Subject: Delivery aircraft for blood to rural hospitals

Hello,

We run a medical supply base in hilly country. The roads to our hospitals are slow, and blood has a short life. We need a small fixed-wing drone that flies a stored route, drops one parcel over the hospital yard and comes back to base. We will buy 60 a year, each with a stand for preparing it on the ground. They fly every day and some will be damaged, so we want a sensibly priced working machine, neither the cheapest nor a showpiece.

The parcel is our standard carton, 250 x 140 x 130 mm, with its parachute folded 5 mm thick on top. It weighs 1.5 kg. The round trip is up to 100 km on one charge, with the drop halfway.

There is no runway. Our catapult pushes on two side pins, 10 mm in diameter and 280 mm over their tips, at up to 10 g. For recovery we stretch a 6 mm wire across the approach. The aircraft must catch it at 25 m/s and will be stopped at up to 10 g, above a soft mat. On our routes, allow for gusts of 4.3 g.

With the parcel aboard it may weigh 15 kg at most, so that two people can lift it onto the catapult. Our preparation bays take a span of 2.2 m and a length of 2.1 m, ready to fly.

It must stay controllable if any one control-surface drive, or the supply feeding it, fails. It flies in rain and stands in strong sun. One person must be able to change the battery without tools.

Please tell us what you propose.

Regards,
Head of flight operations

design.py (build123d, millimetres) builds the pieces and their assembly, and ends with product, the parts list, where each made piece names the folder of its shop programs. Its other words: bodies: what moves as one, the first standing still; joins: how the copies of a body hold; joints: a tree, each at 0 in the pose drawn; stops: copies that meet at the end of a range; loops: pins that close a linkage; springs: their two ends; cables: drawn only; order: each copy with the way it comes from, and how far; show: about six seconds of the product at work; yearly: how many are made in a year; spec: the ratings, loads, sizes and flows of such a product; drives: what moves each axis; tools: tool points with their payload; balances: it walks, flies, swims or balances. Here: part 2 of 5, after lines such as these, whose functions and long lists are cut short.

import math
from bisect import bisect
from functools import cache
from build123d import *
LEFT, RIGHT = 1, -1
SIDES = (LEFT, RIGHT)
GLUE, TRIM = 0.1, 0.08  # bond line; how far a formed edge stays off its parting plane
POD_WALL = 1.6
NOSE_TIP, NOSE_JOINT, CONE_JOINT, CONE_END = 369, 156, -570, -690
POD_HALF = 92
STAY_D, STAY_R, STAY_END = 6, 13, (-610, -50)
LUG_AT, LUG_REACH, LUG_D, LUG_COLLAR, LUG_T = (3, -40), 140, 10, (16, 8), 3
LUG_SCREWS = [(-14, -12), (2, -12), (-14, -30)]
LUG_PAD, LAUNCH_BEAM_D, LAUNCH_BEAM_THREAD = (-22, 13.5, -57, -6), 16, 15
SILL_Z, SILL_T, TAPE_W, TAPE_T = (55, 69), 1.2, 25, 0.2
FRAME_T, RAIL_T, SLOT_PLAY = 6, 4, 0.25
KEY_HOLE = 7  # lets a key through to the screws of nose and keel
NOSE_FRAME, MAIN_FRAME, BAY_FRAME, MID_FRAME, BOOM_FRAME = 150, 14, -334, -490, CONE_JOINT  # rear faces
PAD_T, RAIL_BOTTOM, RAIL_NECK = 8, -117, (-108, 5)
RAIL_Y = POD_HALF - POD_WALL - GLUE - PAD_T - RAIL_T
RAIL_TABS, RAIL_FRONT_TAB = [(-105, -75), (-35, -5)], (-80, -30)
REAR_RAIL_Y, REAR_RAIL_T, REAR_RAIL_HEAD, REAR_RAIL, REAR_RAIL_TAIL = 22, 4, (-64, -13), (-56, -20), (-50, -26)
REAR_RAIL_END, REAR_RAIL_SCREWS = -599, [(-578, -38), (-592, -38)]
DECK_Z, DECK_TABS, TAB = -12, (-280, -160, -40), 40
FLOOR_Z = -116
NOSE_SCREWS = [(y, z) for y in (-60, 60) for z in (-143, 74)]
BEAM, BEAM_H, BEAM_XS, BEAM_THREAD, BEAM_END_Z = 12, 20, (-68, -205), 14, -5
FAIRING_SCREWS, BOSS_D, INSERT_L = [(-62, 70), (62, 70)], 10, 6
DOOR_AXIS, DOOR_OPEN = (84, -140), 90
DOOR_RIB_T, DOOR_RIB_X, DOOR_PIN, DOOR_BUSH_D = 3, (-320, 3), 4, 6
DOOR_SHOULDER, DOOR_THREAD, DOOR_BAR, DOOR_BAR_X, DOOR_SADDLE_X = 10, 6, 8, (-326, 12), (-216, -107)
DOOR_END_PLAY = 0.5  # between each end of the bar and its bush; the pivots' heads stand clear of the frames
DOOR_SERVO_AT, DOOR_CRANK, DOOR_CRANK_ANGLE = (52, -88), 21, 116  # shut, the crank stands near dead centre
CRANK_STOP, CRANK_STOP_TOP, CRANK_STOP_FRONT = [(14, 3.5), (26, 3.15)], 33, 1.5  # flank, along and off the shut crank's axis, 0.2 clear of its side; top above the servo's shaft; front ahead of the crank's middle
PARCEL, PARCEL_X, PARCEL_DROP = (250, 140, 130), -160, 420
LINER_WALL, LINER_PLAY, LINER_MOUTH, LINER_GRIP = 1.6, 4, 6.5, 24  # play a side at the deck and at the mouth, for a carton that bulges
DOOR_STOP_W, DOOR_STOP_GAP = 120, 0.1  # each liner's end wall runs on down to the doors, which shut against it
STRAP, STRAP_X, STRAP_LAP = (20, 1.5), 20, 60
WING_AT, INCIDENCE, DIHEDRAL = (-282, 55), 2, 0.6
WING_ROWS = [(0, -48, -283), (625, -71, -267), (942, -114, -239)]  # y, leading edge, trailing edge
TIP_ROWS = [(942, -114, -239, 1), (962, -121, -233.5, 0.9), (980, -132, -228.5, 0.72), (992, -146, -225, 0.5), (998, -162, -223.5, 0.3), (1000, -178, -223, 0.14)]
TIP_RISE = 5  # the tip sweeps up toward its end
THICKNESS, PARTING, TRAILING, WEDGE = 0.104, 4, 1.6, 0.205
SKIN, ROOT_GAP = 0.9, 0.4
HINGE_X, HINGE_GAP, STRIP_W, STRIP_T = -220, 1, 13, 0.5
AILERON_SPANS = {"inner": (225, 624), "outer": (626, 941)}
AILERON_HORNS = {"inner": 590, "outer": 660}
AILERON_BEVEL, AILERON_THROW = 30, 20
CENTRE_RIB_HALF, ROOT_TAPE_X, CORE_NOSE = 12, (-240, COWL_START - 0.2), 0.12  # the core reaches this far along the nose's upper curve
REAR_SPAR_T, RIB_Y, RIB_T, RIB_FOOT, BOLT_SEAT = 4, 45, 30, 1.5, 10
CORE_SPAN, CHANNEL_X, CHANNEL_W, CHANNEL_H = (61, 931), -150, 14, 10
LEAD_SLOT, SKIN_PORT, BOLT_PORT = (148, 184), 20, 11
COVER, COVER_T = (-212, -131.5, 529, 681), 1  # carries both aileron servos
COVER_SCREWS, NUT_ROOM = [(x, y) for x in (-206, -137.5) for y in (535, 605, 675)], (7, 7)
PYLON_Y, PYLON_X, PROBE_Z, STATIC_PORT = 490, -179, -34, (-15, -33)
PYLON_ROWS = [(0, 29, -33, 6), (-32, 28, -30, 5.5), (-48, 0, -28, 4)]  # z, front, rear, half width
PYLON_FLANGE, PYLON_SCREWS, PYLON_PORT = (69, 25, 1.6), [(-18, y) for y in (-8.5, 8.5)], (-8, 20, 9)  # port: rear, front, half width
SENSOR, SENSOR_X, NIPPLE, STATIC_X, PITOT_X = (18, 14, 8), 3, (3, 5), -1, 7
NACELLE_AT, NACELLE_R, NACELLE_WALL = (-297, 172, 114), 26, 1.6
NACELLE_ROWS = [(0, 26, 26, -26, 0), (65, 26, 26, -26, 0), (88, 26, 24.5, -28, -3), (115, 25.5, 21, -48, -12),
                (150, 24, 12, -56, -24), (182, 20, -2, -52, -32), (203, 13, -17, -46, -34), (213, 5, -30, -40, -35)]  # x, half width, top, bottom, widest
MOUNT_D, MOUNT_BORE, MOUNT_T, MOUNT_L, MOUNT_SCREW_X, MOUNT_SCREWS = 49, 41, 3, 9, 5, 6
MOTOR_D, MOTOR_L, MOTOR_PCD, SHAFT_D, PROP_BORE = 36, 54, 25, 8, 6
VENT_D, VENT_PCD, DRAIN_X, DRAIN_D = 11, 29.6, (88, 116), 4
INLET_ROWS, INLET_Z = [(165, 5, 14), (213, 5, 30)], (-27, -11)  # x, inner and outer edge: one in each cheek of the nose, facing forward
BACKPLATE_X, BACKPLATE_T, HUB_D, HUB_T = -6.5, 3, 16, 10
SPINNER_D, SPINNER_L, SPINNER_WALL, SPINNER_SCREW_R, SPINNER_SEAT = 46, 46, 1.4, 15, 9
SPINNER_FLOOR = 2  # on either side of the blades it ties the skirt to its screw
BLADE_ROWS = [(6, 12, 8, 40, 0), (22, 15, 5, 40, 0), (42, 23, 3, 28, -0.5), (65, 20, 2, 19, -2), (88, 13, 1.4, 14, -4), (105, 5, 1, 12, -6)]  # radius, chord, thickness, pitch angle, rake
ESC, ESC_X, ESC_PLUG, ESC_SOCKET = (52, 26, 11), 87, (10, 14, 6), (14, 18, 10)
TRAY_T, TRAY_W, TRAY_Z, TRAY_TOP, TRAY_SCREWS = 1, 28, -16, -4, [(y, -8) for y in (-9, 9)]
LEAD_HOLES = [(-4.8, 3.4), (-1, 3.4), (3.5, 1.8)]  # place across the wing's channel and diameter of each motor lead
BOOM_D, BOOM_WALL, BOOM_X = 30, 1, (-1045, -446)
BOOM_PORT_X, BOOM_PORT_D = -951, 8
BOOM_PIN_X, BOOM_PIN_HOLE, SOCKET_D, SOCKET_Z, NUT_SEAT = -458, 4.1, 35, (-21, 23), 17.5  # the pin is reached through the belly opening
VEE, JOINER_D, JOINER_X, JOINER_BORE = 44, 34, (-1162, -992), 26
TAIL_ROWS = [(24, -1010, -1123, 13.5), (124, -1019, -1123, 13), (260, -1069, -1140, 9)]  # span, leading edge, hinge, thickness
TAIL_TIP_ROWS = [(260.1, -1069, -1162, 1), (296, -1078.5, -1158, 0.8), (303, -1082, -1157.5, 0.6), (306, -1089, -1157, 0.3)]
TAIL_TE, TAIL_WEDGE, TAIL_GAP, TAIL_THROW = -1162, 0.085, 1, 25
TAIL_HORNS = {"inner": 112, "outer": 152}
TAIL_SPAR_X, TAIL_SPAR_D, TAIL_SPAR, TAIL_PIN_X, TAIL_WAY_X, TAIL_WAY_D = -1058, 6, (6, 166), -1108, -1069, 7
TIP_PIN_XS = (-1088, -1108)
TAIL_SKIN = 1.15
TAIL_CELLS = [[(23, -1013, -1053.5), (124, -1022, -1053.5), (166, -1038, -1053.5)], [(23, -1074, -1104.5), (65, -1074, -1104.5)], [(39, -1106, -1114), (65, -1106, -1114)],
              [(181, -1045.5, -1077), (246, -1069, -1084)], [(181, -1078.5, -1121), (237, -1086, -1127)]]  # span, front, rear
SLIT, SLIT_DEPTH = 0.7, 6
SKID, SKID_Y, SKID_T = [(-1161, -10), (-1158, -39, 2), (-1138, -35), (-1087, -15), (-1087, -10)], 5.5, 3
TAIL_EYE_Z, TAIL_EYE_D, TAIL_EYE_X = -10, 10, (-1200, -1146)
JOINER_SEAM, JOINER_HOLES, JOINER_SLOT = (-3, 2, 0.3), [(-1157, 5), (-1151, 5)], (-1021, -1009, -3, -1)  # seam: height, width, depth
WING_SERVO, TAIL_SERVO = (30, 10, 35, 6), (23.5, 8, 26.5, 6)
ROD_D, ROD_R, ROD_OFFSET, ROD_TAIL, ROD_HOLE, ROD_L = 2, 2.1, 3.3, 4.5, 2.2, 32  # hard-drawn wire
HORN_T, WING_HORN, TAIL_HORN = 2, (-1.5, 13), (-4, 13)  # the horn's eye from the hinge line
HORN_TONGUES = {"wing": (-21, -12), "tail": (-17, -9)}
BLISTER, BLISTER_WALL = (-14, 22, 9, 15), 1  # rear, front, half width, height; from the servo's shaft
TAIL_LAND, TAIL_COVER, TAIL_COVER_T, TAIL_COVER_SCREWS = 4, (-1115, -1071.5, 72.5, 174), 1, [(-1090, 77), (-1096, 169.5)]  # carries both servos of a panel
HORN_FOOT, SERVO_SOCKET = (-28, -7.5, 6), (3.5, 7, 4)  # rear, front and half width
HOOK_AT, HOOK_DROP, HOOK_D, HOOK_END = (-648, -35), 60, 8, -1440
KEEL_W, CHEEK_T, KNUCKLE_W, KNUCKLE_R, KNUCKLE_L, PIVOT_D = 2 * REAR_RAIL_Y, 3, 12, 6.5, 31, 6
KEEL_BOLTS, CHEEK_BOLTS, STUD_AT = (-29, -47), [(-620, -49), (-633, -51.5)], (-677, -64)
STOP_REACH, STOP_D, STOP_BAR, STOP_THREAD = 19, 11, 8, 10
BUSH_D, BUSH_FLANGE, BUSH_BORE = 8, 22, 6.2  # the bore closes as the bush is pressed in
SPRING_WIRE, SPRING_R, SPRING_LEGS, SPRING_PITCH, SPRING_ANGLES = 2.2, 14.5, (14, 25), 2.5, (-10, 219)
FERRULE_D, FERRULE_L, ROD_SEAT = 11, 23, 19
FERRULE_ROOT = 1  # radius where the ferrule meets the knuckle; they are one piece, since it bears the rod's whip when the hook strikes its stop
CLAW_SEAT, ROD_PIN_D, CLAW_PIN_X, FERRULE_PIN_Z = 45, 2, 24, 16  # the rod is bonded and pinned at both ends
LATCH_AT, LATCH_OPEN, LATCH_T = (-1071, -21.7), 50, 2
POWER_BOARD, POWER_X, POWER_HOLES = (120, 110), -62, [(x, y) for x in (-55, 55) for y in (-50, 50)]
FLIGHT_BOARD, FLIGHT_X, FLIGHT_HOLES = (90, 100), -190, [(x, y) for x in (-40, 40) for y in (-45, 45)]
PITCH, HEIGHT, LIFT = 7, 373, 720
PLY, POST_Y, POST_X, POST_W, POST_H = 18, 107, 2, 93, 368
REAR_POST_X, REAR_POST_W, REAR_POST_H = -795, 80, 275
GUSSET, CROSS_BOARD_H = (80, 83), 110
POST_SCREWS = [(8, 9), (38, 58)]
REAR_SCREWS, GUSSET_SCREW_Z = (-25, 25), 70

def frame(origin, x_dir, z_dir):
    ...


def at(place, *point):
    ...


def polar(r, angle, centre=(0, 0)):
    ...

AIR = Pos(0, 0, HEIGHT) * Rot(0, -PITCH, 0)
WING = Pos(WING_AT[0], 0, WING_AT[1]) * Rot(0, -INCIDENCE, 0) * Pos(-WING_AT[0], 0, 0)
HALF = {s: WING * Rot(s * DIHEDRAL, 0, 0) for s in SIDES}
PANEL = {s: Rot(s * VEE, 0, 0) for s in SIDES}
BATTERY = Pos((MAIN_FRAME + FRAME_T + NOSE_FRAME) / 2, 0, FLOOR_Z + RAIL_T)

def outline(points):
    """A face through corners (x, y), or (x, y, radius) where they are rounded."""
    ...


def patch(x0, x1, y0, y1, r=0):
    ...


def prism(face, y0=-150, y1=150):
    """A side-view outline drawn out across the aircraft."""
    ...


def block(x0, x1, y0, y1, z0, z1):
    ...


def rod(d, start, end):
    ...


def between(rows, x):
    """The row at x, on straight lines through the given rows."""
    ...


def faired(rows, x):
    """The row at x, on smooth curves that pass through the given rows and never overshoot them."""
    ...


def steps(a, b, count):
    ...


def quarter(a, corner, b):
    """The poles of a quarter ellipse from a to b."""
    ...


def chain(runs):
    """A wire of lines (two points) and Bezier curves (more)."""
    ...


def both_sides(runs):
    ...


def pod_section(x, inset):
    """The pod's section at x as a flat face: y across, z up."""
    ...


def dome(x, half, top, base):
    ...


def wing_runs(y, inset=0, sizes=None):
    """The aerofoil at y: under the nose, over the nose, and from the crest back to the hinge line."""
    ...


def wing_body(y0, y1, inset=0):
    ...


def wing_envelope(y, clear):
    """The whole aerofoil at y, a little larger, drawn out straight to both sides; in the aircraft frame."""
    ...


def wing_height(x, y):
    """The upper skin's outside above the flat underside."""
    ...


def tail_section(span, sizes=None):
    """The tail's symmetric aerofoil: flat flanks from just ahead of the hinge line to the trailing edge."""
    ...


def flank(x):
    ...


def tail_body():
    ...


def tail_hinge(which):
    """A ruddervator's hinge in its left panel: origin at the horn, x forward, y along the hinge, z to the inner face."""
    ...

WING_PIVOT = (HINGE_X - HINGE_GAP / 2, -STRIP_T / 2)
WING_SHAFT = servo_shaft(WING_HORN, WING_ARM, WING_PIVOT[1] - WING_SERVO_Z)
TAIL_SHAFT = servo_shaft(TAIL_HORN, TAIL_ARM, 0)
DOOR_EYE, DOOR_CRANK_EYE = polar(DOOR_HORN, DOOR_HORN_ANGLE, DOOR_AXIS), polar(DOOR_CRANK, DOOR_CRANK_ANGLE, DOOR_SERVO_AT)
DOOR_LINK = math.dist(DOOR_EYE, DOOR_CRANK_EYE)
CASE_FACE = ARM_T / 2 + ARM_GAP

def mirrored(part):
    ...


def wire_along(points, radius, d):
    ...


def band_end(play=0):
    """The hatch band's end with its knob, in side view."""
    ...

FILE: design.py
def make_root_tape():  # glass tape, laid in resin over the root seam from fairing to fairing
    def skin(y, clear):
        _, over, back = wing_runs(y, -clear)
        end = Vector(ROOT_TAPE_X[0], y, back[-1].Z + WEDGE * (ROOT_TAPE_X[0] - HINGE_X))
        return [over, back, [back[-1], end]]

    sections = []
    for y in (-1, TAPE_W / 2):
        inner, outer = skin(y, GLUE / 2), skin(y, GLUE / 2 + TAPE_T)
        sections.append(chain([*inner, [inner[-1][-1], outer[-1][-1]], *(run[::-1] for run in reversed(outer)), [outer[0][0], inner[0][0]]]))
    with BuildPart() as tape:
        add(HALF[LEFT] * Solid.make_loft(sections, ruled=True))
        add(block(-300, ROOT_TAPE_X[1], 0, TAPE_W, 0, 150), mode=Mode.INTERSECT)
        mirror(about=Plane.XZ)
    return tape.part


LEAD_PORT = frame((CHANNEL_X, NACELLE_AT[1], wing_height(CHANNEL_X, NACELLE_AT[1])), (2, 0, wing_height(CHANNEL_X + 1, NACELLE_AT[1]) - wing_height(CHANNEL_X - 1, NACELLE_AT[1])),
                  (wing_height(CHANNEL_X - 1, NACELLE_AT[1]) - wing_height(CHANNEL_X + 1, NACELLE_AT[1]), 0, 2))


def make_lead_grommet():  # keeps what the nacelle's inlets take in out of the wing
    with BuildPart() as grommet:
        add(turned([(0, -0.7), (SKIN_PORT / 2 - 0.1, -0.7), (SKIN_PORT / 2 - 0.1, 0.05), (SKIN_PORT / 2 + 2, 0.05), (SKIN_PORT / 2 + 2, 1.5), (0, 1.5)]))
        for x, d in LEAD_HOLES:
            with Locations((x, 0)):
                Hole(d / 2 + 0.1, 5)
    return grommet.part


def surface_section(y, hinged=True):
    """The wedge behind the hinge line; an aileron's front leans back so that it can rise."""
    trail, front = between(WING_ROWS, y)[1], HINGE_X - (HINGE_GAP if hinged else GLUE)
    lean = math.tan(math.radians(AILERON_BEVEL)) * hinged
    top = (TRAILING + WEDGE * (front + lean * TRAILING - trail)) / (1 + WEDGE * lean)
    corners = [(trail, 0), (front, 0), *[(front, TRAILING)] * hinged, (front - lean * (top - TRAILING), top), (trail, TRAILING)]
    return Wire.make_polygon([(x, y, z) for x, z in corners])


def horn_slot(which):
    x0, x1 = (WING_PIVOT[0] + x for x in HORN_TONGUES["wing"])
    return patch(x0 - 1.3, x1 + 1.3, AILERON_HORNS[which] - HORN_T / 2 - GLUE, AILERON_HORNS[which] + HORN_T / 2 + GLUE, HORN_T / 2 + GLUE)


def aileron(which):
    with BuildPart() as surface:
        add(Solid.make_loft([surface_section(y) for y in AILERON_SPANS[which]], ruled=True))
        with BuildSketch():
            add(horn_slot(which))
        extrude(amount=20, mode=Mode.SUBTRACT)
    return surface.part


def make_left_inner_aileron():
    return aileron("inner")


def make_left_outer_aileron():
    return aileron("outer")


def make_right_inner_aileron():
    return mirrored(aileron("inner"))


def make_right_outer_aileron():
    return mirrored(aileron("outer"))


TRAILING_SPAN = (ROOT_GAP, AILERON_SPANS["inner"][0] - 2)


def make_left_trailing_edge():
    with BuildPart() as edge:
        add(Solid.make_loft([surface_section(y, False) for y in TRAILING_SPAN], ruled=True))
    return edge.part


def make_right_trailing_edge():
    return mirrored(make_left_trailing_edge())


@cache
def make_left_wing_tip():
    sections = []
    for y in (TIP_ROWS[0][0] + 2 * GLUE, 952, 962, 971, 980, 987, 992, 996, 998.5, TIP_ROWS[-1][0]):
        sizes = faired(TIP_ROWS, y)
        under, over, back = wing_runs(y, sizes=sizes)
        upper, lower = (Vector(sizes[1], y, under[0].Z + z) for z in (TRAILING * (1 + sizes[2]) / 2, 0))
        back[-1] = Vector(back[-1].X, y, max(back[-1].Z, upper.Z + 0.2))
        rise = TIP_RISE * ((y - TIP_ROWS[0][0]) / (TIP_ROWS[-1][0] - TIP_ROWS[0][0])) ** 2
        sections.append(Pos(0, 0, rise) * chain([under, over, back, [back[-1], upper], [upper, lower], [lower, under[0]]]))
    with BuildPart() as tip:
        add(Solid.make_loft(sections))
        add(wing_body(CORE_SPAN[1] + 1, TIP_ROWS[0][0] + 1, SKIN + 2 * GLUE) & block(-205, -122, 0, 1000, 0, 20))  # tongue
    return tip.part


def make_right_wing_tip():
    return mirrored(make_left_wing_tip())


def pylon_section(z, front, rear, half):
    widest = front - 0.35 * (front - rear)
    left = [quarter(Vector(front, 0, z), Vector(front, half, z), Vector(widest, half, z)),
            [Vector(widest, half, z), Vector((widest + rear) / 2, half, z), Vector(rear, 0.6, z)]]
    runs = both_sides(left)
    return chain([*runs[:2], [runs[1][-1], runs[2][0]], *runs[2:]])


def make_pylon():
    length, width, thick = PYLON_FLANGE
    (x, z), probe, trap = STATIC_PORT, PROBE_Z + 5, PROBE_Z - 5
    with BuildPart() as pylon:
        add(Solid.make_loft([pylon_section(*r) for r in PYLON_ROWS], ruled=True))
        with BuildSketch():
            SlotOverall(length, width)
            with Locations(PYLON_SCREWS):
                Circle(1.7, mode=Mode.SUBTRACT)
        extrude(amount=-thick)
        with Locations((STATIC_X, 0), (PITOT_X, 0)):  # seats of the sensor's two nipples
            Hole(NIPPLE[0] / 2 + 1.5 * GLUE, NIPPLE[1] + 1)
        add([rod(PROBE_D + 2 * GLUE, (PITOT_X + 3, 0, probe), (40, 0, probe)), rod(2, (PITOT_X, 0, probe), (40, 0, probe))], mode=Mode.SUBTRACT)
        add([rod(2.2, (PITOT_X, 0, 0), (PITOT_X, 0, trap - 1)), rod(0.6, (PITOT_X, 0, trap), (PITOT_X + 14, 0, trap - 6))], mode=Mode.SUBTRACT)  # pitot line, with water trap and drain
        add([rod(2.5, (x, -10, z), (x, 10, z)), rod(2, (STATIC_X, 0, -NIPPLE[1]), (x, 0, z))], mode=Mode.SUBTRACT)  # static ports and line
    return pylon.part


def make_servo_fairing():
    rear, front, half, high = BLISTER

    def shell(inset):
        sections = []
        for x in steps(rear - inset, front - 5 * inset, 9):
            size = faired([(rear, 0.94), (0, 1), (9, 1), (17, 0.72), (front, 0.25)], x)[0]
            left, right = both_sides([[Vector(x, 0, high * size - inset), Vector(x, 0.85 * (half * size - inset), high * size - inset),
                                       Vector(x, half * size - inset, 0.8 * high * size - inset), Vector(x, half * size - inset, -inset)]])
            sections.append(chain([left, [left[-1], right[0]], right]))
        return Solid.make_loft(sections)

    with BuildPart() as fairing:
        add(shell(0))
        add(shell(BLISTER_WALL), mode=Mode.SUBTRACT)
    return fairing.part


# ---- Nacelle
def nacelle_body(x0, x1, inset=0):
    sections = []
    for x in steps(x0, x1, 20):
        half, top, bottom, widest = faired(NACELLE_ROWS, x)
        steep = math.hypot(1, faired(NACELLE_ROWS, x + 0.5)[1] - faired(NACELLE_ROWS, x - 0.5)[1])
        sections.append(chain(both_sides([dome(x, half - inset, top - inset * steep, widest), dome(x, half - inset, bottom + inset, widest)[::-1]])))
    return Solid.make_loft(sections)


ESC_Z = TRAY_Z + TRAY_T + GLUE
ESC_FRONT = ESC_X + ESC[0] / 2
ESC_SOCKET_X = ESC_FRONT + 4 + ESC_SOCKET[0] / 2


def make_nacelle():
    drain = [Vector(x, 0, at(HALF[LEFT], x + NACELLE_AT[0], NACELLE_AT[1], wing_height(x + NACELLE_AT[0], NACELLE_AT[1])).Z - NACELLE_AT[2] + 1.2) for x in DRAIN_X]
    with BuildPart() as nacelle:
        add(nacelle_body(0, NACELLE_ROWS[-1][0]))
        add(nacelle_body(MOUNT_L, NACELLE_ROWS[-2][0], NACELLE_WALL + 0.2), mode=Mode.SUBTRACT)
        add(rod(MOUNT_D + 0.2, (-1, 0, 0), (MOUNT_L + 1, 0, 0)), mode=Mode.SUBTRACT)
        add(block(ESC_SOCKET_X - ESC_SOCKET[0] / 2, ESC_SOCKET_X + ESC_SOCKET[0] / 2, -24, 24, ESC_Z - GLUE - NACELLE_WALL, ESC_Z - GLUE))  # shelf for the controller's socket
        add(Pos(-NACELLE_AT[0], 0, -NACELLE_AT[2]) * wing_envelope(NACELLE_AT[1], 0.3), mode=Mode.SUBTRACT)
        for k in range(MOUNT_SCREWS):
            add(rod(2.8, (MOUNT_SCREW_X, 0, 0), (MOUNT_SCREW_X, *polar(40, 360 * k / MOUNT_SCREWS))), mode=Mode.SUBTRACT)
        for s in SIDES:  # ram air passes controller and motor, and leaves through the mount
            for x, inner, outer in INLET_ROWS:
                with BuildSketch(Plane.YZ.offset(x)):
                    add(patch(s * inner, s * outer, *INLET_Z, 4))
            loft(ruled=True, mode=Mode.SUBTRACT)
        add(rod(DRAIN_D, *drain), mode=Mode.SUBTRACT)
    return nacelle.part


def folded(points, thickness, radius, width):
    """A strip folded at right angles, in side view; points: the corners of its outer face, which lies on the right of the way along them."""
    points = [Vector(p) for p in points]
    lefts = [Vector(0, 0, 1).cross((b - a).normalized()) * thickness for a, b in zip(points, points[1:])]
    inner = [points[0] + lefts[0], *(p + u + v for p, u, v in zip(points[1:], lefts, lefts[1:])), points[-1] + lefts[-1]]
    with BuildPart() as strip_:
        with BuildSketch(Plane.XZ):
            add(outline([(p.X, p.Y, r * (0 < k < len(points) - 1)) for side, r in ((points, radius + thickness), (inner[::-1], radius)) for k, p in enumerate(side)]))
        extrude(amount=width / 2, both=True)
    return strip_.part


def make_controller_tray():  # screwed to the motor's front, so that the controller comes out with it; it is also the heat sink
    with BuildPart() as tray:
        add(folded([(MOTOR_L, TRAY_TOP), (MOTOR_L, TRAY_Z), (ESC_FRONT, TRAY_Z)], TRAY_T, TRAY_T, TRAY_W))
        add([rod(3.4, (MOTOR_L - 1, *p), (MOTOR_L + 2, *p)) for p in TRAY_SCREWS], mode=Mode.SUBTRACT)
    return tray.part


def make_spinner():
    r, w = SPINNER_D / 2, SPINNER_WALL
    with BuildPart() as spinner:
        with BuildSketch(Plane.XZ):
            with BuildLine():
                Bezier((r, 0), (r - 1, 0.45 * SPINNER_L), (1.5, SPINNER_L - 0.6))
                TangentArc((0, SPINNER_L), (1.5, SPINNER_L - 0.6), tangent=(1, 0))
                Line((0, SPINNER_L), (0, SPINNER_L - 3))
                Bezier((0, SPINNER_L - 3), (r - 1.2 - w, 0.43 * SPINNER_L), (r - w, 0))
                Line((r - w, 0), (r, 0))
            make_face()
        revolve(axis=Axis.Z)
        with BuildSketch():
            with Locations((0, SPINNER_SCREW_R + 1.8), (0, -SPINNER_SCREW_R - 1.8)):
                SlotOverall(9.6, 6.6, rotation=90)
        extrude(amount=SPINNER_SEAT)
        with BuildSketch():
            Circle(r - w / 2)
        extrude(amount=SPINNER_FLOOR)
        for y in (SPINNER_SCREW_R, -SPINNER_SCREW_R):
            add([rod(2.8, (0, y, -1), (0, y, 20)), rod(5.2, (0, y, SPINNER_SEAT), (0, y, SPINNER_L))], mode=Mode.SUBTRACT)
        with BuildSketch(Plane.YZ):
            add(patch(-9, 9, -6, HUB_T + 3, 5))
        extrude(amount=SPINNER_D, both=True, mode=Mode.SUBTRACT)
    return spinner.part


def make_propeller():
    with BuildPart() as propeller:
        with BuildSketch():
            Circle(HUB_D / 2)
        extrude(amount=HUB_T)
        for turn in (0, 180):
            sections = []
            for radius in steps(BLADE_ROWS[0][0], BLADE_ROWS[-1][0], 10):
                chord, thick, pitch, rake = faired(BLADE_ROWS, radius)
                plane = Plane((radius, 0, HUB_T / 2 - rake + 2.2 * min(1, (radius - BLADE_ROWS[0][0]) / 16)), (0, *polar(1, pitch * min(1, radius / 22))), (1, 0, 0))
                sections.append(Wire([Edge.make_ellipse(chord / 2, thick / 2, plane)]))
            add(Rot(0, 0, turn) * Solid.make_loft(sections))
        Cylinder(PROP_BORE / 2 + 0.03, 3 * HUB_T, mode=Mode.SUBTRACT)
    return propeller.part


def make_tail_joiner():
    x0, x1 = JOINER_X
    r, root = JOINER_D / 2, TAIL_ROWS[0][0] - GLUE
    with BuildPart() as joiner:
        with BuildSketch():
            add(outline([(x0, 0), (x1, 0), (x1, BOOM_D / 2 + 1.1), (x1 - 20, r), (x0, r)]))
        revolve(axis=Axis.X)
        height, width, depth = JOINER_SEAM
        with BuildSketch(Plane.YZ.offset(x0)):  # the seam down each side
            add(patch(-JOINER_D, JOINER_D, height - width / 2, height + width / 2))
            Circle(r - depth, mode=Mode.SUBTRACT)
        extrude(amount=JOINER_SLOT[0] - 2 - x0, mode=Mode.SUBTRACT)
        add(prism(patch(*JOINER_SLOT)), mode=Mode.SUBTRACT)  # a window on the boom's bond line
        for s in SIDES:
            add(PANEL[s] * Solid.extrude(Face(tail_section(0)), (0, s * root, 0)))
            add(prism(outline(SKID), s * SKID_Y, s * (SKID_Y + SKID_T)))
        add(prism(outline([(-1152, -12), (-1152, HOOK_AT[1] + HOOK_D / 2 + GLUE), (-1138, HOOK_AT[1] + HOOK_D / 2 + GLUE), (-1120, -12)]), -SKID_Y, SKID_Y))  # the rod's rest
        add(prism(outline([(LATCH_AT[0] + 3, -4), (LATCH_AT[0] + 3, LATCH_PAD), (LATCH_AT[0] + 30, LATCH_PAD), (LATCH_AT[0] + 30, -4)]), -7, 15))
        add([rod(BOOM_D + 3 * GLUE, (BOOM_X[0], 0, 0), (x1, 0, 0)), rod(JOINER_BORE, (TAIL_PIN_X, 0, 0), (x1, 0, 0))], mode=Mode.SUBTRACT)
        with BuildSketch():  # hollow behind the spar sockets
            add(outline([(x0 + 3, 0), (TAIL_WAY_X - 4, 0), (TAIL_WAY_X - 4, JOINER_BORE / 2), (TAIL_WAY_X - 9, r - 1.8), (x0 + 3, r - 1.8)]))
        revolve(axis=Axis.X, mode=Mode.SUBTRACT)
        add(rod(TAIL_EYE_D + 3, (x0, 0, TAIL_EYE_Z), (TAIL_EYE_X[1] + 2, 0, TAIL_EYE_Z)))
        for s in SIDES:  # sockets
            add(PANEL[s] * rod(TAIL_SPAR_D + 4, (TAIL_SPAR_X, s * TAIL_SPAR[0], 0), (TAIL_SPAR_X, s * r, 0)))
        for s in SIDES:
            for x, d, depth in ((TAIL_SPAR_X, TAIL_SPAR_D + 0.2, TAIL_SPAR[0] - 0.5), (TAIL_PIN_X, 3.2, 10), (TAIL_WAY_X, TAIL_WAY_D, 4)):
                add(PANEL[s] * rod(d, (x, s * depth, 0), (x, s * 30, 0)), mode=Mode.SUBTRACT)
        add(rod(TAIL_EYE_D + 0.2, (x0, 0, TAIL_EYE_Z), (TAIL_EYE_X[1], 0, TAIL_EYE_Z)), mode=Mode.SUBTRACT)
        add([rod(2, (x, -JOINER_D, z), (x, JOINER_D, z)) for x, z in JOINER_HOLES], mode=Mode.SUBTRACT)  # vents
    return joiner.part


LATCH_PAD = LATCH_AT[1] + TAIL_SERVO[1] / 2 + GLUE


def hinge_line(ahead):
    return [(r[2] + ahead, r[0]) for r in TAIL_ROWS]


def tail_cell(rows):
    """A spanwise cell that follows the skin, through rows of span, front and rear."""
    sections = []
    for span, front, rear in rows:
        xs = [front + (rear - front) * k for k in (0, 0.15, 0.4, 0.7, 1)]
        upper = [(x, span, max(v.Z for v in tail_section(span).intersect(Axis((x, span, -20), (0, 0, 1))).vertices()) - TAIL_SKIN) for x in xs]
        sections.append(upper)
    sections.append([(x, y + 5, 0.3) for x, y, _ in sections[-1]])  # closes in a ridge, which prints without support
    return Solid.make_loft([Wire.make_polygon([*upper, *((x, y, -z) for x, y, z in reversed(upper))]) for upper in sections], ruled=True)


def sloped_pocket(x0, x1, y0, y1, floor):
    """A pocket whose outboard wall leans, so that it prints without support."""
    return Solid.extrude(Plane.YZ.offset(x0) * outline([(y0, floor), (y1, floor), (y1 + 0.85 * (10 - floor), 10), (y0, 10)]), (x1 - x0, 0, 0))


@cache
def make_left_tail_panel():
    root, tip = TAIL_ROWS[0][0], TAIL_ROWS[-1][0]
    length, thick, high, shaft = TAIL_SERVO
    with BuildPart() as panel:
        add(tail_body())
        with BuildSketch():
            add(outline([*hinge_line(TAIL_GAP), (-990, tip), (-990, root)]))
        extrude(amount=20, both=True, mode=Mode.INTERSECT)
        add([tail_cell(rows) for rows in TAIL_CELLS], mode=Mode.SUBTRACT)
        holes = [(TAIL_SPAR_X, TAIL_SPAR_D + 0.2, root - 1, TAIL_SPAR[1] + 1), (TAIL_PIN_X, 3.2, root - 1, root + 11), (TAIL_WAY_X, TAIL_WAY_D, root - 1, TAIL_HORNS["outer"] - 14)]
        for x, d, a, b in holes + [(x, 3.2, tip - 16, tip + 1) for x in TIP_PIN_XS]:
            add(rod(d, (x, a, 0), (x, b, 0)), mode=Mode.SUBTRACT)
        for which in TAIL_HORNS:
            x0, x1, y0 = TAIL_SHAFT - shaft - 0.3, TAIL_SHAFT - shaft + length + 0.3, -CASE_FACE - high - 0.3
            rooms = [sloped_pocket(x0, x1, y0, 2, -thick / 2 - GLUE), block(x1 - 1, x1 + 7, y0 + 1, y0 + 16, -2.5, 2.5), sloped_pocket(x1 - 1, x1 + 4.5, y0 + 4, y0 + 14, -2.5),
                     block(-5, TAIL_GAP + SLIT_DEPTH, *strip_span(which, 0.5), -SLIT / 2, SLIT / 2)]
            add([tail_hinge(which) * room for room in rooms], mode=Mode.SUBTRACT)
        rear, front, near, far = TAIL_COVER
        add(sloped_pocket(rear - 0.3, front + 0.3, near - 0.3, far + 0.3, TAIL_LAND), mode=Mode.SUBTRACT)
        add([rod(4, (*p, TAIL_LAND - INSERT_L - 1), (*p, 10)) for p in TAIL_COVER_SCREWS], mode=Mode.SUBTRACT)
    return panel.part


def make_right_tail_panel():
    return mirrored(make_left_tail_panel())


def make_tail_cover():
    slots_ = [tail_hinge(which) * patch(TAIL_SHAFT - 8, TAIL_SHAFT + 8, -2.5, 2.5, 1.5) for which in TAIL_HORNS]
    return plate(patch(*TAIL_COVER, 2) - slots_, TAIL_COVER_T, [(*p, 3.4) for p in TAIL_COVER_SCREWS])


def strip_span(which, more=0):
    """Where a tail hinge strip begins and ends, from its horn."""
    a, b = TAIL_ROWS[:2] if which == "inner" else TAIL_ROWS[1:]
    return a[0] + 6 - more - TAIL_HORNS[which], b[0] - 6 + more - TAIL_HORNS[which]


def ruddervator(which):
    a, b = TAIL_ROWS[:2] if which == "inner" else TAIL_ROWS[1:]
    x0, x1 = HORN_TONGUES["tail"]
    with BuildPart() as surface:
        with BuildSketch(Plane.XZ.offset(-a[0] - TAIL_GAP)):
            add(outline([(TAIL_TE, -flank(TAIL_TE)), (-1110, -flank(-1110)), (-1110, flank(-1110)), (TAIL_TE, flank(TAIL_TE))]))
        extrude(amount=a[0] - b[0] + 2 * TAIL_GAP)
        rooms = [block(-TAIL_GAP, 60, -200, 200, -10, 10), block(-TAIL_GAP - SLIT_DEPTH, 5, *strip_span(which, 0.5), -SLIT / 2, SLIT / 2),
                 block(x0 - GLUE, x1 + GLUE, -HORN_T / 2 - GLUE, HORN_T / 2 + GLUE, -10, 10)]
        add([tail_hinge(which) * room for room in rooms], mode=Mode.SUBTRACT)
    return surface.part


def make_inner_ruddervator():
    return ruddervator("inner")


def make_outer_ruddervator():
    return ruddervator("outer")


def make_tail_tip():
    with BuildPart() as tip:
        add(Solid.make_loft([tail_section(r[0], r[1:]) for r in TAIL_TIP_ROWS], ruled=True))
        add([rod(3.2, (x, TAIL_ROWS[-1][0], 0), (x, TAIL_ROWS[-1][0] + 9, 0)) for x in TIP_PIN_XS], mode=Mode.SUBTRACT)
    return tip.part


# ---- Cradle
LUG_SEAT = at(AIR, LUG_AT[0], 0, LUG_AT[1])
REAR_POST_FRONT = REAR_POST_X + PLY
CROSS_BOARD_X = POST_SCREWS[1][0] - PLY / 2


def make_front_post():
    x0, x1, x, z = POST_X - POST_W / 2, POST_X + POST_W / 2, LUG_SEAT.X, LUG_SEAT.Z
    with BuildPart() as post:
        with BuildSketch():
            add(outline([(x0, 0), (x1, 0), (x1, POST_H, 2), (x1 - 19, POST_H, 2), (x1 - 19, z + 6, 8), (x, z), (x0 + 20, z + 8, 16), (x0 + 20, POST_H, 2), (x0, POST_H, 2)]))
            with Locations((x, z + 0.25)):
                Circle(LUG_D / 2 + 0.25, mode=Mode.SUBTRACT)
            add(patch(x - LUG_D / 2 - 0.25, x + LUG_D / 2 + 0.25, z + 0.25, z + 20), mode=Mode.SUBTRACT)
            with Locations(POST_SCREWS):
                Circle(2.5, mode=Mode.SUBTRACT)
        extrude(amount=PLY)
    return post.part


def make_rear_post():
    drop = math.tan(math.radians(PITCH))
    axis = HEIGHT + REAR_POST_X * drop - BOOM_D / 2 / math.cos(math.radians(PITCH)) + BOOM_D / 2 + 0.25
    with BuildPart() as post:
        with BuildSketch():
            add(patch(-REAR_POST_W / 2, REAR_POST_W / 2, 0, REAR_POST_H))
            with Locations((0, axis + 0.6)):
                Circle(BOOM_D / 2 + 1, mode=Mode.SUBTRACT)
            add(patch(-6.5, 6.5, axis - 50, REAR_POST_H + 10, 6.5), mode=Mode.SUBTRACT)
            with Locations((0, GUSSET_SCREW_Z), *((y, PLY / 2) for y in REAR_SCREWS)):
                Circle(2.5, mode=Mode.SUBTRACT)
        extrude(amount=PLY)
    return post.part


def pilot(start, direction):
    return rod(PILOT_D, start, Vector(start) + Vector(direction) * PILOT_DEPTH)


PILOT_D, PILOT_DEPTH = 3.4, 24
BASE_PILOTS = [*(((POST_SCREWS[0][0], s * POST_Y, PLY / 2), (0, -s, 0)) for s in SIDES), *(((REAR_POST_FRONT, y, PLY / 2), (1, 0, 0)) for y in REAR_SCREWS)]
CROSS_PILOTS = [((s * POST_Y, POST_SCREWS[1][1] - PLY, PLY / 2), (-s, 0, 0)) for s in SIDES]
GUSSET_PILOTS = [((0, GUSSET_SCREW_Z - PLY, PLY / 2), (1, 0, 0))]


def make_cradle_base():
    front, half = POST_X + POST_W / 2 - 1, REAR_POST_W / 2
    with BuildPart() as base:
        with BuildSketch():
            add(outline([(REAR_POST_FRONT, -half), (POST_X - POST_W / 2 - 5, -POST_Y), (front, -POST_Y), (front, POST_Y), (POST_X - POST_W / 2 - 5, POST_Y), (REAR_POST_FRONT, half)]))
        extrude(amount=PLY)
        add([pilot(*p) for p in BASE_PILOTS], mode=Mode.SUBTRACT)
    return base.part


def make_cross_board():
    with BuildPart() as board:
        with BuildSketch():
            add(patch(-POST_Y, POST_Y, 0, CROSS_BOARD_H))
        extrude(amount=PLY)
        add([pilot(*p) for p in CROSS_PILOTS], mode=Mode.SUBTRACT)
    return board.part


def make_gusset():
    with BuildPart() as gusset:
        with BuildSketch():
            add(patch(0, GUSSET[0], 0, GUSSET[1]))
        extrude(amount=PLY)
        add([pilot(*p) for p in GUSSET_PILOTS], mode=Mode.SUBTRACT)
    return gusset.part


# ---- Frames
def slots(y, thickness, spans):
    return [patch(s * (y - SLOT_PLAY / 2), s * (y + thickness + SLOT_PLAY / 2), z0 - SLOT_PLAY / 2, z1 + SLOT_PLAY / 2) for s in SIDES for z0, z1 in spans]


def bulkhead(x, openings, holes=(), bevelled=False):
    """A frame that fills the pod's section at x; holes are (y, z, diameter). Where the pod tapers, its edge is bevelled to the skin."""
    with BuildPart() as plate:
        with BuildSketch():
            add(pod_section(x + FRAME_T * bevelled, POD_WALL + GLUE))
            add(openings, mode=Mode.SUBTRACT)
            for y, z, d in holes:
                with Locations((y, z)):
                    Circle(d / 2, mode=Mode.SUBTRACT)
        extrude(amount=FRAME_T)
        if bevelled:
            rims = [Pos(0, 0, z) * pod_section(x + z, POD_WALL + GLUE + 0.01).outer_wire() for z in (0, FRAME_T)]
            add(Solid.make_loft(rims, ruled=True), mode=Mode.INTERSECT)
    return plate.part


FLOOR_SLOT = (-TAB - SLOT_PLAY / 2, TAB + SLOT_PLAY / 2, FLOOR_Z - SLOT_PLAY / 2, FLOOR_Z + RAIL_T + SLOT_PLAY / 2)
DOOR_PIN_HOLES = [(s * DOOR_AXIS[0], DOOR_AXIS[1], DOOR_BUSH_D + GLUE) for s in SIDES]
SERVO_LUGS = (-WING_SERVO[3] - 5, WING_SERVO[0] - WING_SERVO[3] + 5)
BOOM_HOLE = (0, 0, BOOM_D + 2 * GLUE)


def make_nose_frame():
    windows = [patch(-55, 55, -80, 55, 20), patch(-45, 45, -143, -127, 7)]
    return bulkhead(NOSE_JOINT, [*slots(RAIL_Y, RAIL_T, [RAIL_FRONT_TAB]), patch(*FLOOR_SLOT), *windows], [(*p, 3.4) for p in NOSE_SCREWS])


def make_main_frame():
    windows = [patch(-55, 55, 12, 72, 12), patch(-50, 50, -88, -30, 14), patch(-50, 50, -145, -127, 8)]
    holes = [*DOOR_PIN_HOLES, *((*p, 3.4) for p in FAIRING_SCREWS), *((y, z, KEY_HOLE) for y, z in NOSE_SCREWS if z < FLOOR_Z)]
    return bulkhead(MAIN_FRAME, [*slots(RAIL_Y, RAIL_T, [RAIL_NECK]), patch(*FLOOR_SLOT), *windows], holes)


def make_bay_frame():
    (y, z), (length, thick, _, shaft) = DOOR_SERVO_AT, WING_SERVO
    servos = [patch(s * (y - thick / 2 - 0.2), s * (y + thick / 2 + 0.2), z - shaft - 0.2, z - shaft + length + 0.2) for s in SIDES]
    windows = [patch(-58, 58, -4, 26, 10), patch(-30, 30, -138, -66, 14)]
    return bulkhead(BAY_FRAME, [*slots(RAIL_Y, RAIL_T, RAIL_TABS), *slots(REAR_RAIL_Y, REAR_RAIL_T, [REAR_RAIL]), *servos, *windows],
                    [*DOOR_PIN_HOLES, *((s * y, z + lug, 3.4) for s in SIDES for lug in SERVO_LUGS)])


MID_CUTS = [*slots(REAR_RAIL_Y, REAR_RAIL_T, [REAR_RAIL_TAIL]), patch(-36, 36, -96, -68, 13)], [BOOM_HOLE, *((0, z, KEY_HOLE) for z in KEEL_BOLTS)]
BOOM_CUTS = slots(REAR_RAIL_Y, REAR_RAIL_T, [REAR_RAIL_TAIL]), [BOOM_HOLE, *((0, z, 5.5) for z in KEEL_BOLTS)]


def make_mid_frame():
    return bulkhead(MID_FRAME, *MID_CUTS, bevelled=True)

def make_boom_frame():
    return bulkhead(BOOM_FRAME, *BOOM_CUTS, bevelled=True)


RIB_Z = RIB_Y * math.tan(math.radians(DIHEDRAL))
BEAMS = [WING * Pos(x, 0, RIB_Z - RIB_FOOT - BEAM_H / 2) for x in BEAM_XS]
BEAM_ENDS = [(p.X, p.Z) for p in (at(b, 0, 0, BEAM_END_Z) for b in BEAMS)]


def make_side_rail():
    rear = BAY_FRAME + FRAME_T
    tabs = [p for z0, z1 in reversed(RAIL_TABS) for p in ((rear, z1), (BAY_FRAME, z1), (BAY_FRAME, z0), (rear, z0))]
    front = [(NOSE_FRAME, RAIL_FRONT_TAB[0]), (NOSE_JOINT, RAIL_FRONT_TAB[0]), (NOSE_JOINT, RAIL_FRONT_TAB[1]), (NOSE_FRAME, RAIL_FRONT_TAB[1])]
    with BuildPart() as rail:
        with BuildSketch():
            add(outline([(rear, RAIL_BOTTOM), (MAIN_FRAME, RAIL_BOTTOM), (MAIN_FRAME, RAIL_NECK[0]), (NOSE_FRAME, RAIL_NECK[0]), *front, (NOSE_FRAME, RAIL_NECK[1]),
                         (MAIN_FRAME, RAIL_NECK[1]), (MAIN_FRAME, 61), (-60, 61.5), (-235, 55, 20), (-300, 30, 20), (rear, 22), *tabs]))
            add([patch(x - TAB / 2 - SLOT_PLAY / 2, x + TAB / 2 + SLOT_PLAY / 2, DECK_Z - SLOT_PLAY / 2, DECK_Z + RAIL_T + SLOT_PLAY / 2) for x in DECK_TABS], mode=Mode.SUBTRACT)
            add([patch(-185, -88, 2, 40, 14), patch(45, 128, -70, -14, 16)], mode=Mode.SUBTRACT)
            with Locations(BEAM_ENDS):
                Circle(2.25, mode=Mode.SUBTRACT)
            with Locations(LUG_AT):
                Circle(LAUNCH_BEAM_D / 2 + GLUE, mode=Mode.SUBTRACT)
        extrude(amount=RAIL_T)
    return rail.part


def make_rear_rail():
    """Ties the hook's keel to three frames: its head bears on the bay frame and its shoulders on the mid frame."""
    head, shoulder = BAY_FRAME + FRAME_T, MID_FRAME + FRAME_T
    with BuildPart() as rail:
        with BuildSketch():
            add([patch(head, head + 9, *REAR_RAIL_HEAD), patch(shoulder, head, *REAR_RAIL), patch(REAR_RAIL_END, shoulder, *REAR_RAIL_TAIL)])
            add([patch(x, x + 62, REAR_RAIL[0] + 7, REAR_RAIL[1] - 7, 8) for x in (shoulder + 10, shoulder + 79)], mode=Mode.SUBTRACT)
            add(patch(BOOM_FRAME + 18, MID_FRAME - 10, REAR_RAIL_TAIL[0] + 7, REAR_RAIL_TAIL[1] - 7, 4.5), mode=Mode.SUBTRACT)
            with Locations(REAR_RAIL_SCREWS):
                Circle(2.15, mode=Mode.SUBTRACT)
        extrude(amount=REAR_RAIL_T)
    return rail.part


BOARD_POSTS = {"power": [(POWER_X + x, y) for x, y in POWER_HOLES], "flight": [(FLIGHT_X + x, y) for x, y in FLIGHT_HOLES]}


def make_avionics_deck():
    with BuildPart() as deck:
        with BuildSketch():
            add([patch(BAY_FRAME + FRAME_T, MAIN_FRAME, -RAIL_Y, RAIL_Y), *(patch(x - TAB / 2, x + TAB / 2, -RAIL_Y - RAIL_T, RAIL_Y + RAIL_T) for x in DECK_TABS)])
            with Locations(BOARD_POSTS["power"] + BOARD_POSTS["flight"]):
                Circle(1.7, mode=Mode.SUBTRACT)
        extrude(amount=RAIL_T)
    return deck.part


def make_battery_floor():
    rear, strap = MAIN_FRAME + FRAME_T, BATTERY.position.X + STRAP_X
    with BuildPart() as floor:
        with BuildSketch():
            add([patch(rear, NOSE_FRAME, -RAIL_Y + GLUE, RAIL_Y - GLUE), patch(MAIN_FRAME, NOSE_JOINT, -TAB, TAB)])
            notches = [patch(strap - STRAP[0] / 2 - 2, strap + STRAP[0] / 2 + 2, s * STRAP_Y, s * RAIL_Y) for s in SIDES]
            add([patch(rear + 25, strap - STRAP[0], -45, 45, 15), *notches], mode=Mode.SUBTRACT)
        extrude(amount=RAIL_T)
    return floor.part


def make_bay_liner():
    """One end of the bay: it keeps the parcel in place at launch, flares downward so that the parcel cannot wedge, and is the stop of the shut doors."""
    (x, y), rail = (size / 2 for size in PARCEL[:2]), RAIL_Y - GLUE
    levels = ((RAIL_BOTTOM, LINER_MOUTH), (DECK_Z - GLUE, LINER_PLAY))
    with BuildPart() as liner:
        for z, play in levels:
            with BuildSketch(Plane.XY.offset(z)):
                left = [(x + play, y + play), (x - LINER_GRIP, y + play), (x - LINER_GRIP, rail), (x + play + LINER_WALL, rail)]
                add(outline([*left, *((u, -v) for u, v in reversed(left))]))
        loft(ruled=True)
        with BuildSketch(Plane.YZ.offset(x + LINER_MOUTH)):
            add(pod_section(PARCEL_X, POD_WALL + DOOR_STOP_GAP))
            add(patch(-DOOR_STOP_W / 2, DOOR_STOP_W / 2, -200, RAIL_BOTTOM), mode=Mode.INTERSECT)
        extrude(amount=LINER_WALL)
    return liner.part


def make_wing_beam():
    with BuildPart() as beam:
        Box(BEAM, 2 * RAIL_Y, BEAM_H)
        with Locations((0, RIB_Y), (0, -RIB_Y)):
            Hole(2.5, BEAM_H)
        add([rod(4, (0, s * RAIL_Y, BEAM_END_Z), (0, s * (RAIL_Y - BEAM_THREAD), BEAM_END_Z)) for s in SIDES], mode=Mode.SUBTRACT)
    return beam.part


def make_boom_socket():
    """Locks the boom against turning and pulling out; its flange is keyed between the rear rails."""
    x0, y = MID_FRAME + FRAME_T + GLUE, REAR_RAIL_Y - GLUE
    with BuildPart() as socket:
        with BuildSketch(Plane.YZ.offset(x0)):
            add(patch(-y, y, -40, SOCKET_Z[1], 3))
            with Locations((0, KEEL_BOLTS[0])):
                Circle(KEY_HOLE / 2, mode=Mode.SUBTRACT)
        extrude(amount=3)
        with BuildSketch(Plane.YZ.offset(x0)):
            Circle(SOCKET_D / 2)
            add(patch(-6.5, 6.5, *SOCKET_Z))
        extrude(amount=BOOM_X[1] - x0)
        add([rod(BOOM_D + 3 * GLUE, (x0, 0, 0), (BOOM_X[1], 0, 0)), rod(4.3, (BOOM_PIN_X, 0, -30), (BOOM_PIN_X, 0, 30))], mode=Mode.SUBTRACT)
        with BuildSketch(Plane((BOOM_PIN_X, 0, NUT_SEAT))):
            RegularPolygon(3.5 + GLUE, 6, major_radius=False)
        extrude(amount=10, mode=Mode.SUBTRACT)
    return socket.part


def make_boom():  # carbon tube, drilled through its socket when the tail is trued
    with BuildPart() as boom:
        with BuildSketch(Plane.YZ.offset(BOOM_X[0])):
            Circle(BOOM_D / 2)
            Circle(BOOM_D / 2 - BOOM_WALL, mode=Mode.SUBTRACT)
        extrude(amount=BOOM_X[1] - BOOM_X[0])
        add([rod(BOOM_PIN_HOLE, (BOOM_PIN_X, 0, -30), (BOOM_PIN_X, 0, 30)), rod(BOOM_PORT_D, (BOOM_PORT_X, 0, 0), (BOOM_PORT_X, 0, -30))], mode=Mode.SUBTRACT)
    return boom.part


def turned(profile):
    """A piece turned about z from corners (radius, z)."""
    with BuildPart() as piece:
        with BuildSketch(Plane.XZ):
            add(outline(profile))
        revolve(axis=Axis.Z)
    return piece.part


def tube(d, bore, length):
    return turned([(bore / 2, 0), (d / 2, 0), (d / 2, length), (bore / 2, length)])


def plate(face, thickness, holes=()):
    """A flat piece about its middle plane; holes are (x, y, diameter)."""
    with BuildPart() as piece:
        with BuildSketch():
            add(face)
            for x, y, d in holes:
                with Locations((x, y)):
                    Circle(d / 2, mode=Mode.SUBTRACT)
        extrude(amount=thickness / 2, both=True)
    return piece.part


# ---- Launch lugs
LUG_THREAD, LUG_STUD, LUG_RELIEF = 8, 16, 2.65
LUG_PIN_L = LUG_REACH - POD_HALF - GLUE - LUG_T


def make_lug_plate():
    face = outline([(-21, -5, 4), (9, -5, 3), (11, -24, 2), (30, -24, 3), (30, -44, 4), (10, -51, 6), (-6, -51, 6), (-21, -36, 6)])
    return plate(face - band_end(0.2), LUG_T, [(*LUG_AT, 8.5), *((*p, 4.5) for p in LUG_SCREWS)])


def make_lug_pad():
    (x, z), r = LUG_AT, LAUNCH_BEAM_D / 2 + GLUE
    return plate(patch(*LUG_PAD) - patch(x, x + 20, z - r, z + r), PAD_T, [(x, z, 2 * r), *((*p, 4) for p in LUG_SCREWS)])


def make_launch_beam():  # joins the two pins through the pod, so that their moments cancel
    return tapped_bar(LAUNCH_BEAM_D, 2 * (POD_HALF + GLUE), LUG_THREAD, LAUNCH_BEAM_THREAD)


def make_launch_pin():
    r, t = LUG_D / 2, LUG_THREAD / 2
    with BuildPart() as pin:
        add(turned([(0, -LUG_STUD), (t - 0.8, -LUG_STUD), (t, -LUG_STUD + 0.8), (t, -LUG_RELIEF), (t - 0.9, -LUG_RELIEF), (t - 0.9, 0), (r, 0), (r, LUG_PIN_L - 1), (r - 1, LUG_PIN_L), (0, LUG_PIN_L)]))
        with BuildSketch():
            RegularPolygon(LUG_COLLAR[0] / 2, 6, major_radius=False)
        extrude(amount=LUG_COLLAR[1])
    return pin.part


# ---- Doors and linkages
def bar_hole():
    return Pos(*DOOR_AXIS) * outline([polar((DOOR_BAR / 2 + GLUE) / math.cos(math.pi / 6), 60 * k) for k in range(6)])


def make_door_rib():
    (y, z), (ey, ez) = DOOR_AXIS, DOOR_EYE
    face = outline([(16, -175), (16, -151), (ey - 12, -147, 6), (ey - 4, ez + 7, 4.5), (y + 5, z + 8, 7), (y + 26, z - 3), (y + 26, -175)])
    return plate((face & pod_section(PARCEL_X, POD_WALL + GLUE)) - bar_hole(), DOOR_RIB_T, [(ey, ez, ROD_HOLE + 0.2)])


def make_door_saddle():  # holds the door's middle to the torque bar, clear of the parcel's way
    y, z = DOOR_AXIS
    face = outline([(y - 7.3, -175), (y - 7.3, z + 7.3, 7), (y + 5, z + 7.3, 7), (y + 26, z - 3), (y + 26, -175)])
    return plate((face & pod_section(PARCEL_X, POD_WALL + GLUE)) - bar_hole(), 2 * DOOR_RIB_T)


DOOR_BAR_L, DOOR_BAR_THREAD = DOOR_BAR_X[1] - DOOR_BAR_X[0], DOOR_THREAD + 2


def make_door_bar():  # lies on the hinge line and carries the servo's torque along the whole door
    with BuildPart() as bar:
        with BuildSketch():
            RegularPolygon(DOOR_BAR / 2, 6, major_radius=False)
        extrude(amount=DOOR_BAR_L)
        add([rod(3, (0, 0, 0), (0, 0, DOOR_BAR_THREAD)), rod(3, (0, 0, DOOR_BAR_L), (0, 0, DOOR_BAR_L - DOOR_BAR_THREAD))], mode=Mode.SUBTRACT)
    return bar.part


DOOR_BAR_GAP = MAIN_FRAME - DOOR_BAR_X[1]
DOOR_BUSH_L = DOOR_BAR_GAP - DOOR_END_PLAY


def make_door_bush():
    bore, shank, deep = DOOR_PIN / 2 + 0.05, DOOR_BUSH_D / 2, FRAME_T - 0.2
    return turned([(bore, -deep), (shank - 0.3, -deep), (shank, -deep + 0.4), (shank, 0), (4.5, 0), (4.5, DOOR_BUSH_L), (bore, DOOR_BUSH_L)])


def make_crank_stop():
    """Sits on its servo's upper lug and catches the crank short of dead centre, should the servo drive on once the door is shut. It serves both sides."""
    (x0, y0), (x1, y1) = (polar(off, DOOR_CRANK_ANGLE - 180, polar(along, DOOR_CRANK_ANGLE - 90)) for along, off in CRANK_STOP)
    seat = DOOR_SERVO_SEAT + 2
    with BuildPart() as stop:
        with BuildSketch(Plane.XY.offset(seat)):
            add(outline([(x0, -y0), (x1, -y1), (CRANK_STOP_TOP, -y1, 2), (CRANK_STOP_TOP, y1, 2), (x1, y1), (x0, y0)]))
            with Locations((SERVO_LUGS[1], 0)):
                Circle(1.7, mode=Mode.SUBTRACT)
        extrude(amount=CRANK_STOP_FRONT - seat)
        add(block(0, WING_SERVO[0] - WING_SERVO[3] + 0.1, -20, 20, seat - 1, 0.3 - CASE_FACE), mode=Mode.SUBTRACT)  # room for the servo's case
    return stop.part


def u_link(length):
    """A pushrod with both ends bent the same way; its pins lie along z at x = 0 and x = length."""
    return [(0, 0, -ROD_TAIL), (0, 0, ROD_OFFSET), (length, 0, ROD_OFFSET), (length, 0, -ROD_TAIL)]


def make_pushrod():
    return wire_along(u_link(ROD_L), ROD_R, ROD_D)


def make_door_link():
    return wire_along(u_link(DOOR_LINK), ROD_R, ROD_D)


def make_servo_cover():
    x = WING_PIVOT[0] + WING_SHAFT
    return plate(patch(*COVER, 5) - [patch(x - 8, x + 8, y - 2.5, y + 2.5, 1.5) for y in AILERON_HORNS.values()], COVER_T, [(*p, 3.4) for p in COVER_SCREWS])


def make_aileron_horn():
    (x, y), (x0, x1), seat = WING_HORN, HORN_TONGUES["wing"], GLUE / 2 - STRIP_T / 2
    face = outline([(x0, -6), (x1, -6), (x1, seat), (-7, seat), (-7, 3), (x + 6.5, y + 1, 3), (x - 1, y + 5.5, 3), (-17, 3, 4), (-25, 2), (-25, seat), (x0, seat)])
    return plate(face, HORN_T, [(x, y, ROD_HOLE)])


def make_horn_foot():
    (rear, front, half), slot = HORN_FOOT, HORN_T / 2 + GLUE
    return plate(outline([(rear, -half / 2, 2), (front, -half, 1), (front, half, 1), (rear, half / 2, 2)]) - patch(-25 - GLUE, front + 1, -slot, slot), 1)


def make_tail_horn():
    (x, y), (x0, x1) = TAIL_HORN, HORN_TONGUES["tail"]
    return plate(outline([(x0, -2), (x1, -2), (x1, 4), (x + 6.5, y + 1, 3), (x - 1, y + 5.5, 3), (x0, 5)]), HORN_T, [(x, y, ROD_HOLE)])


def make_horn_plate():
    return plate(outline([(-9, -2.6, 1), (9, -6.5, 1), (9, 6.5, 1), (-9, 2.6, 1)]), 1)


def strip(length):
    return plate(patch(-STRIP_W / 2, STRIP_W / 2, 0, length), STRIP_T)


def make_inner_aileron_hinge():
    return strip(AILERON_SPANS["inner"][1] - AILERON_SPANS["inner"][0])


def make_outer_aileron_hinge():
    return strip(AILERON_SPANS["outer"][1] - AILERON_SPANS["outer"][0])


def make_inner_tail_hinge():
    return strip(strip_span("inner")[1] - strip_span("inner")[0])


def make_outer_tail_hinge():
    return strip(strip_span("outer")[1] - strip_span("outer")[0])


# ---- Hook
SPRING_STOP = SPRING_R * math.cos(math.radians(SPRING_ANGLES[0])) - SPRING_LEGS[0] * math.sin(math.radians(SPRING_ANGLES[0])) + SPRING_WIRE / 2
SPRING_WRAP = SPRING_ANGLES[0] - SPRING_ANGLES[1] + 6 * 360
SPRING_PIN = polar(SPRING_LEGS[1] - 2, SPRING_ANGLES[1] - 90, polar(SPRING_R + SPRING_WIRE / 2 + 1.5, SPRING_ANGLES[1]))
STOP_AT = polar(STOP_REACH, 180 + HOOK_DROP, polar(KNUCKLE_R + STOP_D / 2, 270 + HOOK_DROP, HOOK_AT))
KEEL_TOP, KEEL_BOTTOM, KEEL_THREAD, CHEEK_THREAD, KEEL_PLATE_T = -20, -57, 14, 9, 3
SPRING_PIN_HOLE, SPRING_PIN_L, PIVOT_HOLE = 3.1, 24, PIVOT_D + 0.03


def make_hook_keel():
    rear = HOOK_AT[0] + SPRING_STOP
    face = outline([(CONE_JOINT, KEEL_TOP), (rear, KEEL_TOP), (rear, -43, 6.2), (-638.5, -49.5, 2), (-638.5, KEEL_BOTTOM, 3), (CONE_JOINT, KEEL_BOTTOM)])
    with BuildPart() as keel:
        add(plate(face - patch(-626, -597, -43, -24, 6.2), KEEL_W, [(*STAY_END, STAY_D + GLUE)]))
        add([rod(5, (CONE_JOINT, z, 0), (CONE_JOINT - KEEL_THREAD, z, 0)) for z in KEEL_BOLTS], mode=Mode.SUBTRACT)
        add([rod(4, (*p, s * KEEL_W / 2), (*p, s * (KEEL_W / 2 - CHEEK_THREAD))) for p in CHEEK_BOLTS + REAR_RAIL_SCREWS for s in SIDES], mode=Mode.SUBTRACT)
    return keel.part


def make_keel_plate():  # spreads the arrest load over the boom frame
    return plate(patch(-18, 18, KEEL_BOTTOM, KEEL_TOP, 4), KEEL_PLATE_T, [(0, z, 5.5) for z in KEEL_BOLTS])


def tapped_bar(d, length, size, depth):
    """A round bar along y, tapped at both ends."""
    with BuildPart() as bar:
        Cylinder(d / 2, length, rotation=(90, 0, 0))
        add([rod(size, (0, s * length / 2, 0), (0, s * (length / 2 - depth), 0)) for s in SIDES], mode=Mode.SUBTRACT)
    return bar.part


def make_stop_bar():
    return tapped_bar(STOP_BAR, KEEL_W, 4, STOP_THREAD)


def make_hook_cheek():
    face = outline([(-601, -30, 4), (-603, -56, 4), (-638, -58, 6), (-645, -66, 5), (-657, -64.5, 8), (-683, -75, 7), (-688, -60, 7), (-659, -48, 4), (-660, -24, 10), (-637, -24, 8), (-630, -39, 6)])
    return plate(face, CHEEK_T, [(*HOOK_AT, PIVOT_HOLE), (*STOP_AT, 4.3), (*STUD_AT, 5.3), (*STAY_END, STAY_D + 0.3), *((*p, 4.3) for p in CHEEK_BOLTS)])


def make_hook_knuckle():  # one piece with the ferrule that holds the rod
    r, x, ferrule, bore = KNUCKLE_R, -KNUCKLE_L, FERRULE_D / 2, HOOK_D / 2 + 0.05
    face = outline([(r, -r, r - 0.01), (r, r, r - 0.01), (x + 6, r, 3.2), (x + 6, 10.5), (x, 10.5, 1), (x, -10.5, 1), (x + 6, -10.5), (x + 6, -r, 3.2)])
    with BuildPart() as knuckle:
        add(frame((x, 0, 0), (0, 1, 0), (-1, 0, 0)) * turned([(0, -1), (ferrule + FERRULE_ROOT, -1), (ferrule + FERRULE_ROOT, -0.3), (ferrule, -0.3, FERRULE_ROOT), (ferrule, FERRULE_L - 0.5),
                                                              (ferrule - 0.5, FERRULE_L), (bore, FERRULE_L), (bore, FERRULE_L - ROD_SEAT), (0, FERRULE_L - ROD_SEAT)]))
        add(block(x - FERRULE_L - 1, 0, -20, 20, 0.1 - KNUCKLE_W / 2, KNUCKLE_W / 2 - 0.1), mode=Mode.INTERSECT)  # keeps its root within the knuckle's width
        add(plate(face, KNUCKLE_W, [(0, 0, BUSH_D), (*SPRING_PIN, SPRING_PIN_HOLE)]))
        add(rod(ROD_PIN_D + GLUE, (x - FERRULE_PIN_Z, 0, -FERRULE_D), (x - FERRULE_PIN_Z, 0, FERRULE_D)), mode=Mode.SUBTRACT)
    return knuckle.part


def make_hook_bush():
    bore, shank, flange, deep = BUSH_BORE / 2, BUSH_D / 2 + 0.04, (KEEL_W - KNUCKLE_W) / 2 - 0.1, KNUCKLE_W / 2 - 0.2
    return turned([(bore, -deep), (shank - 0.3, -deep), (shank, -deep + 0.6), (shank, 0), (BUSH_FLANGE / 2, 0), (BUSH_FLANGE / 2, flange), (bore, flange)])


def spring_path(side):
    """A hook spring's axis: the leg on the keel, the coils, and the leg on the knuckle's pin. The two are wound in opposite hands."""
    height = SPRING_PITCH * SPRING_WRAP / 360
    helix = Edge.make_helix(SPRING_PITCH, height, SPRING_R, lefthand=side == LEFT)
    coil = Pos(0, 0, -side * (KNUCKLE_W / 2 + 1.3 + height)) * Rot(0, 0, SPRING_ANGLES[0]) * Rot(180 * (side == RIGHT), 0, 0) * helix
    first, last = (Vector(polar(leg, angle - 90)) for leg, angle in zip(SPRING_LEGS, SPRING_ANGLES))
    return [Edge.make_line(coil @ 0 - first, coil @ 0), coil, Edge.make_line(coil @ 1, coil @ 1 + last)]


def hook_spring(side):
    path = spring_path(side)
    with BuildPart() as spring:
        with BuildSketch(Plane(origin=path[0] @ 0, z_dir=path[0] % 0)):
            Circle(SPRING_WIRE / 2)
        sweep(path=Wire(path))
    return spring.part


def make_left_hook_spring():
    return hook_spring(LEFT)


def make_right_hook_spring():
    return hook_spring(RIGHT)


FERRULE_X = HOOK_AT[0] - KNUCKLE_L
ROD_PIN_XS = (HOOK_END + CLAW_PIN_X, FERRULE_X - FERRULE_PIN_Z)
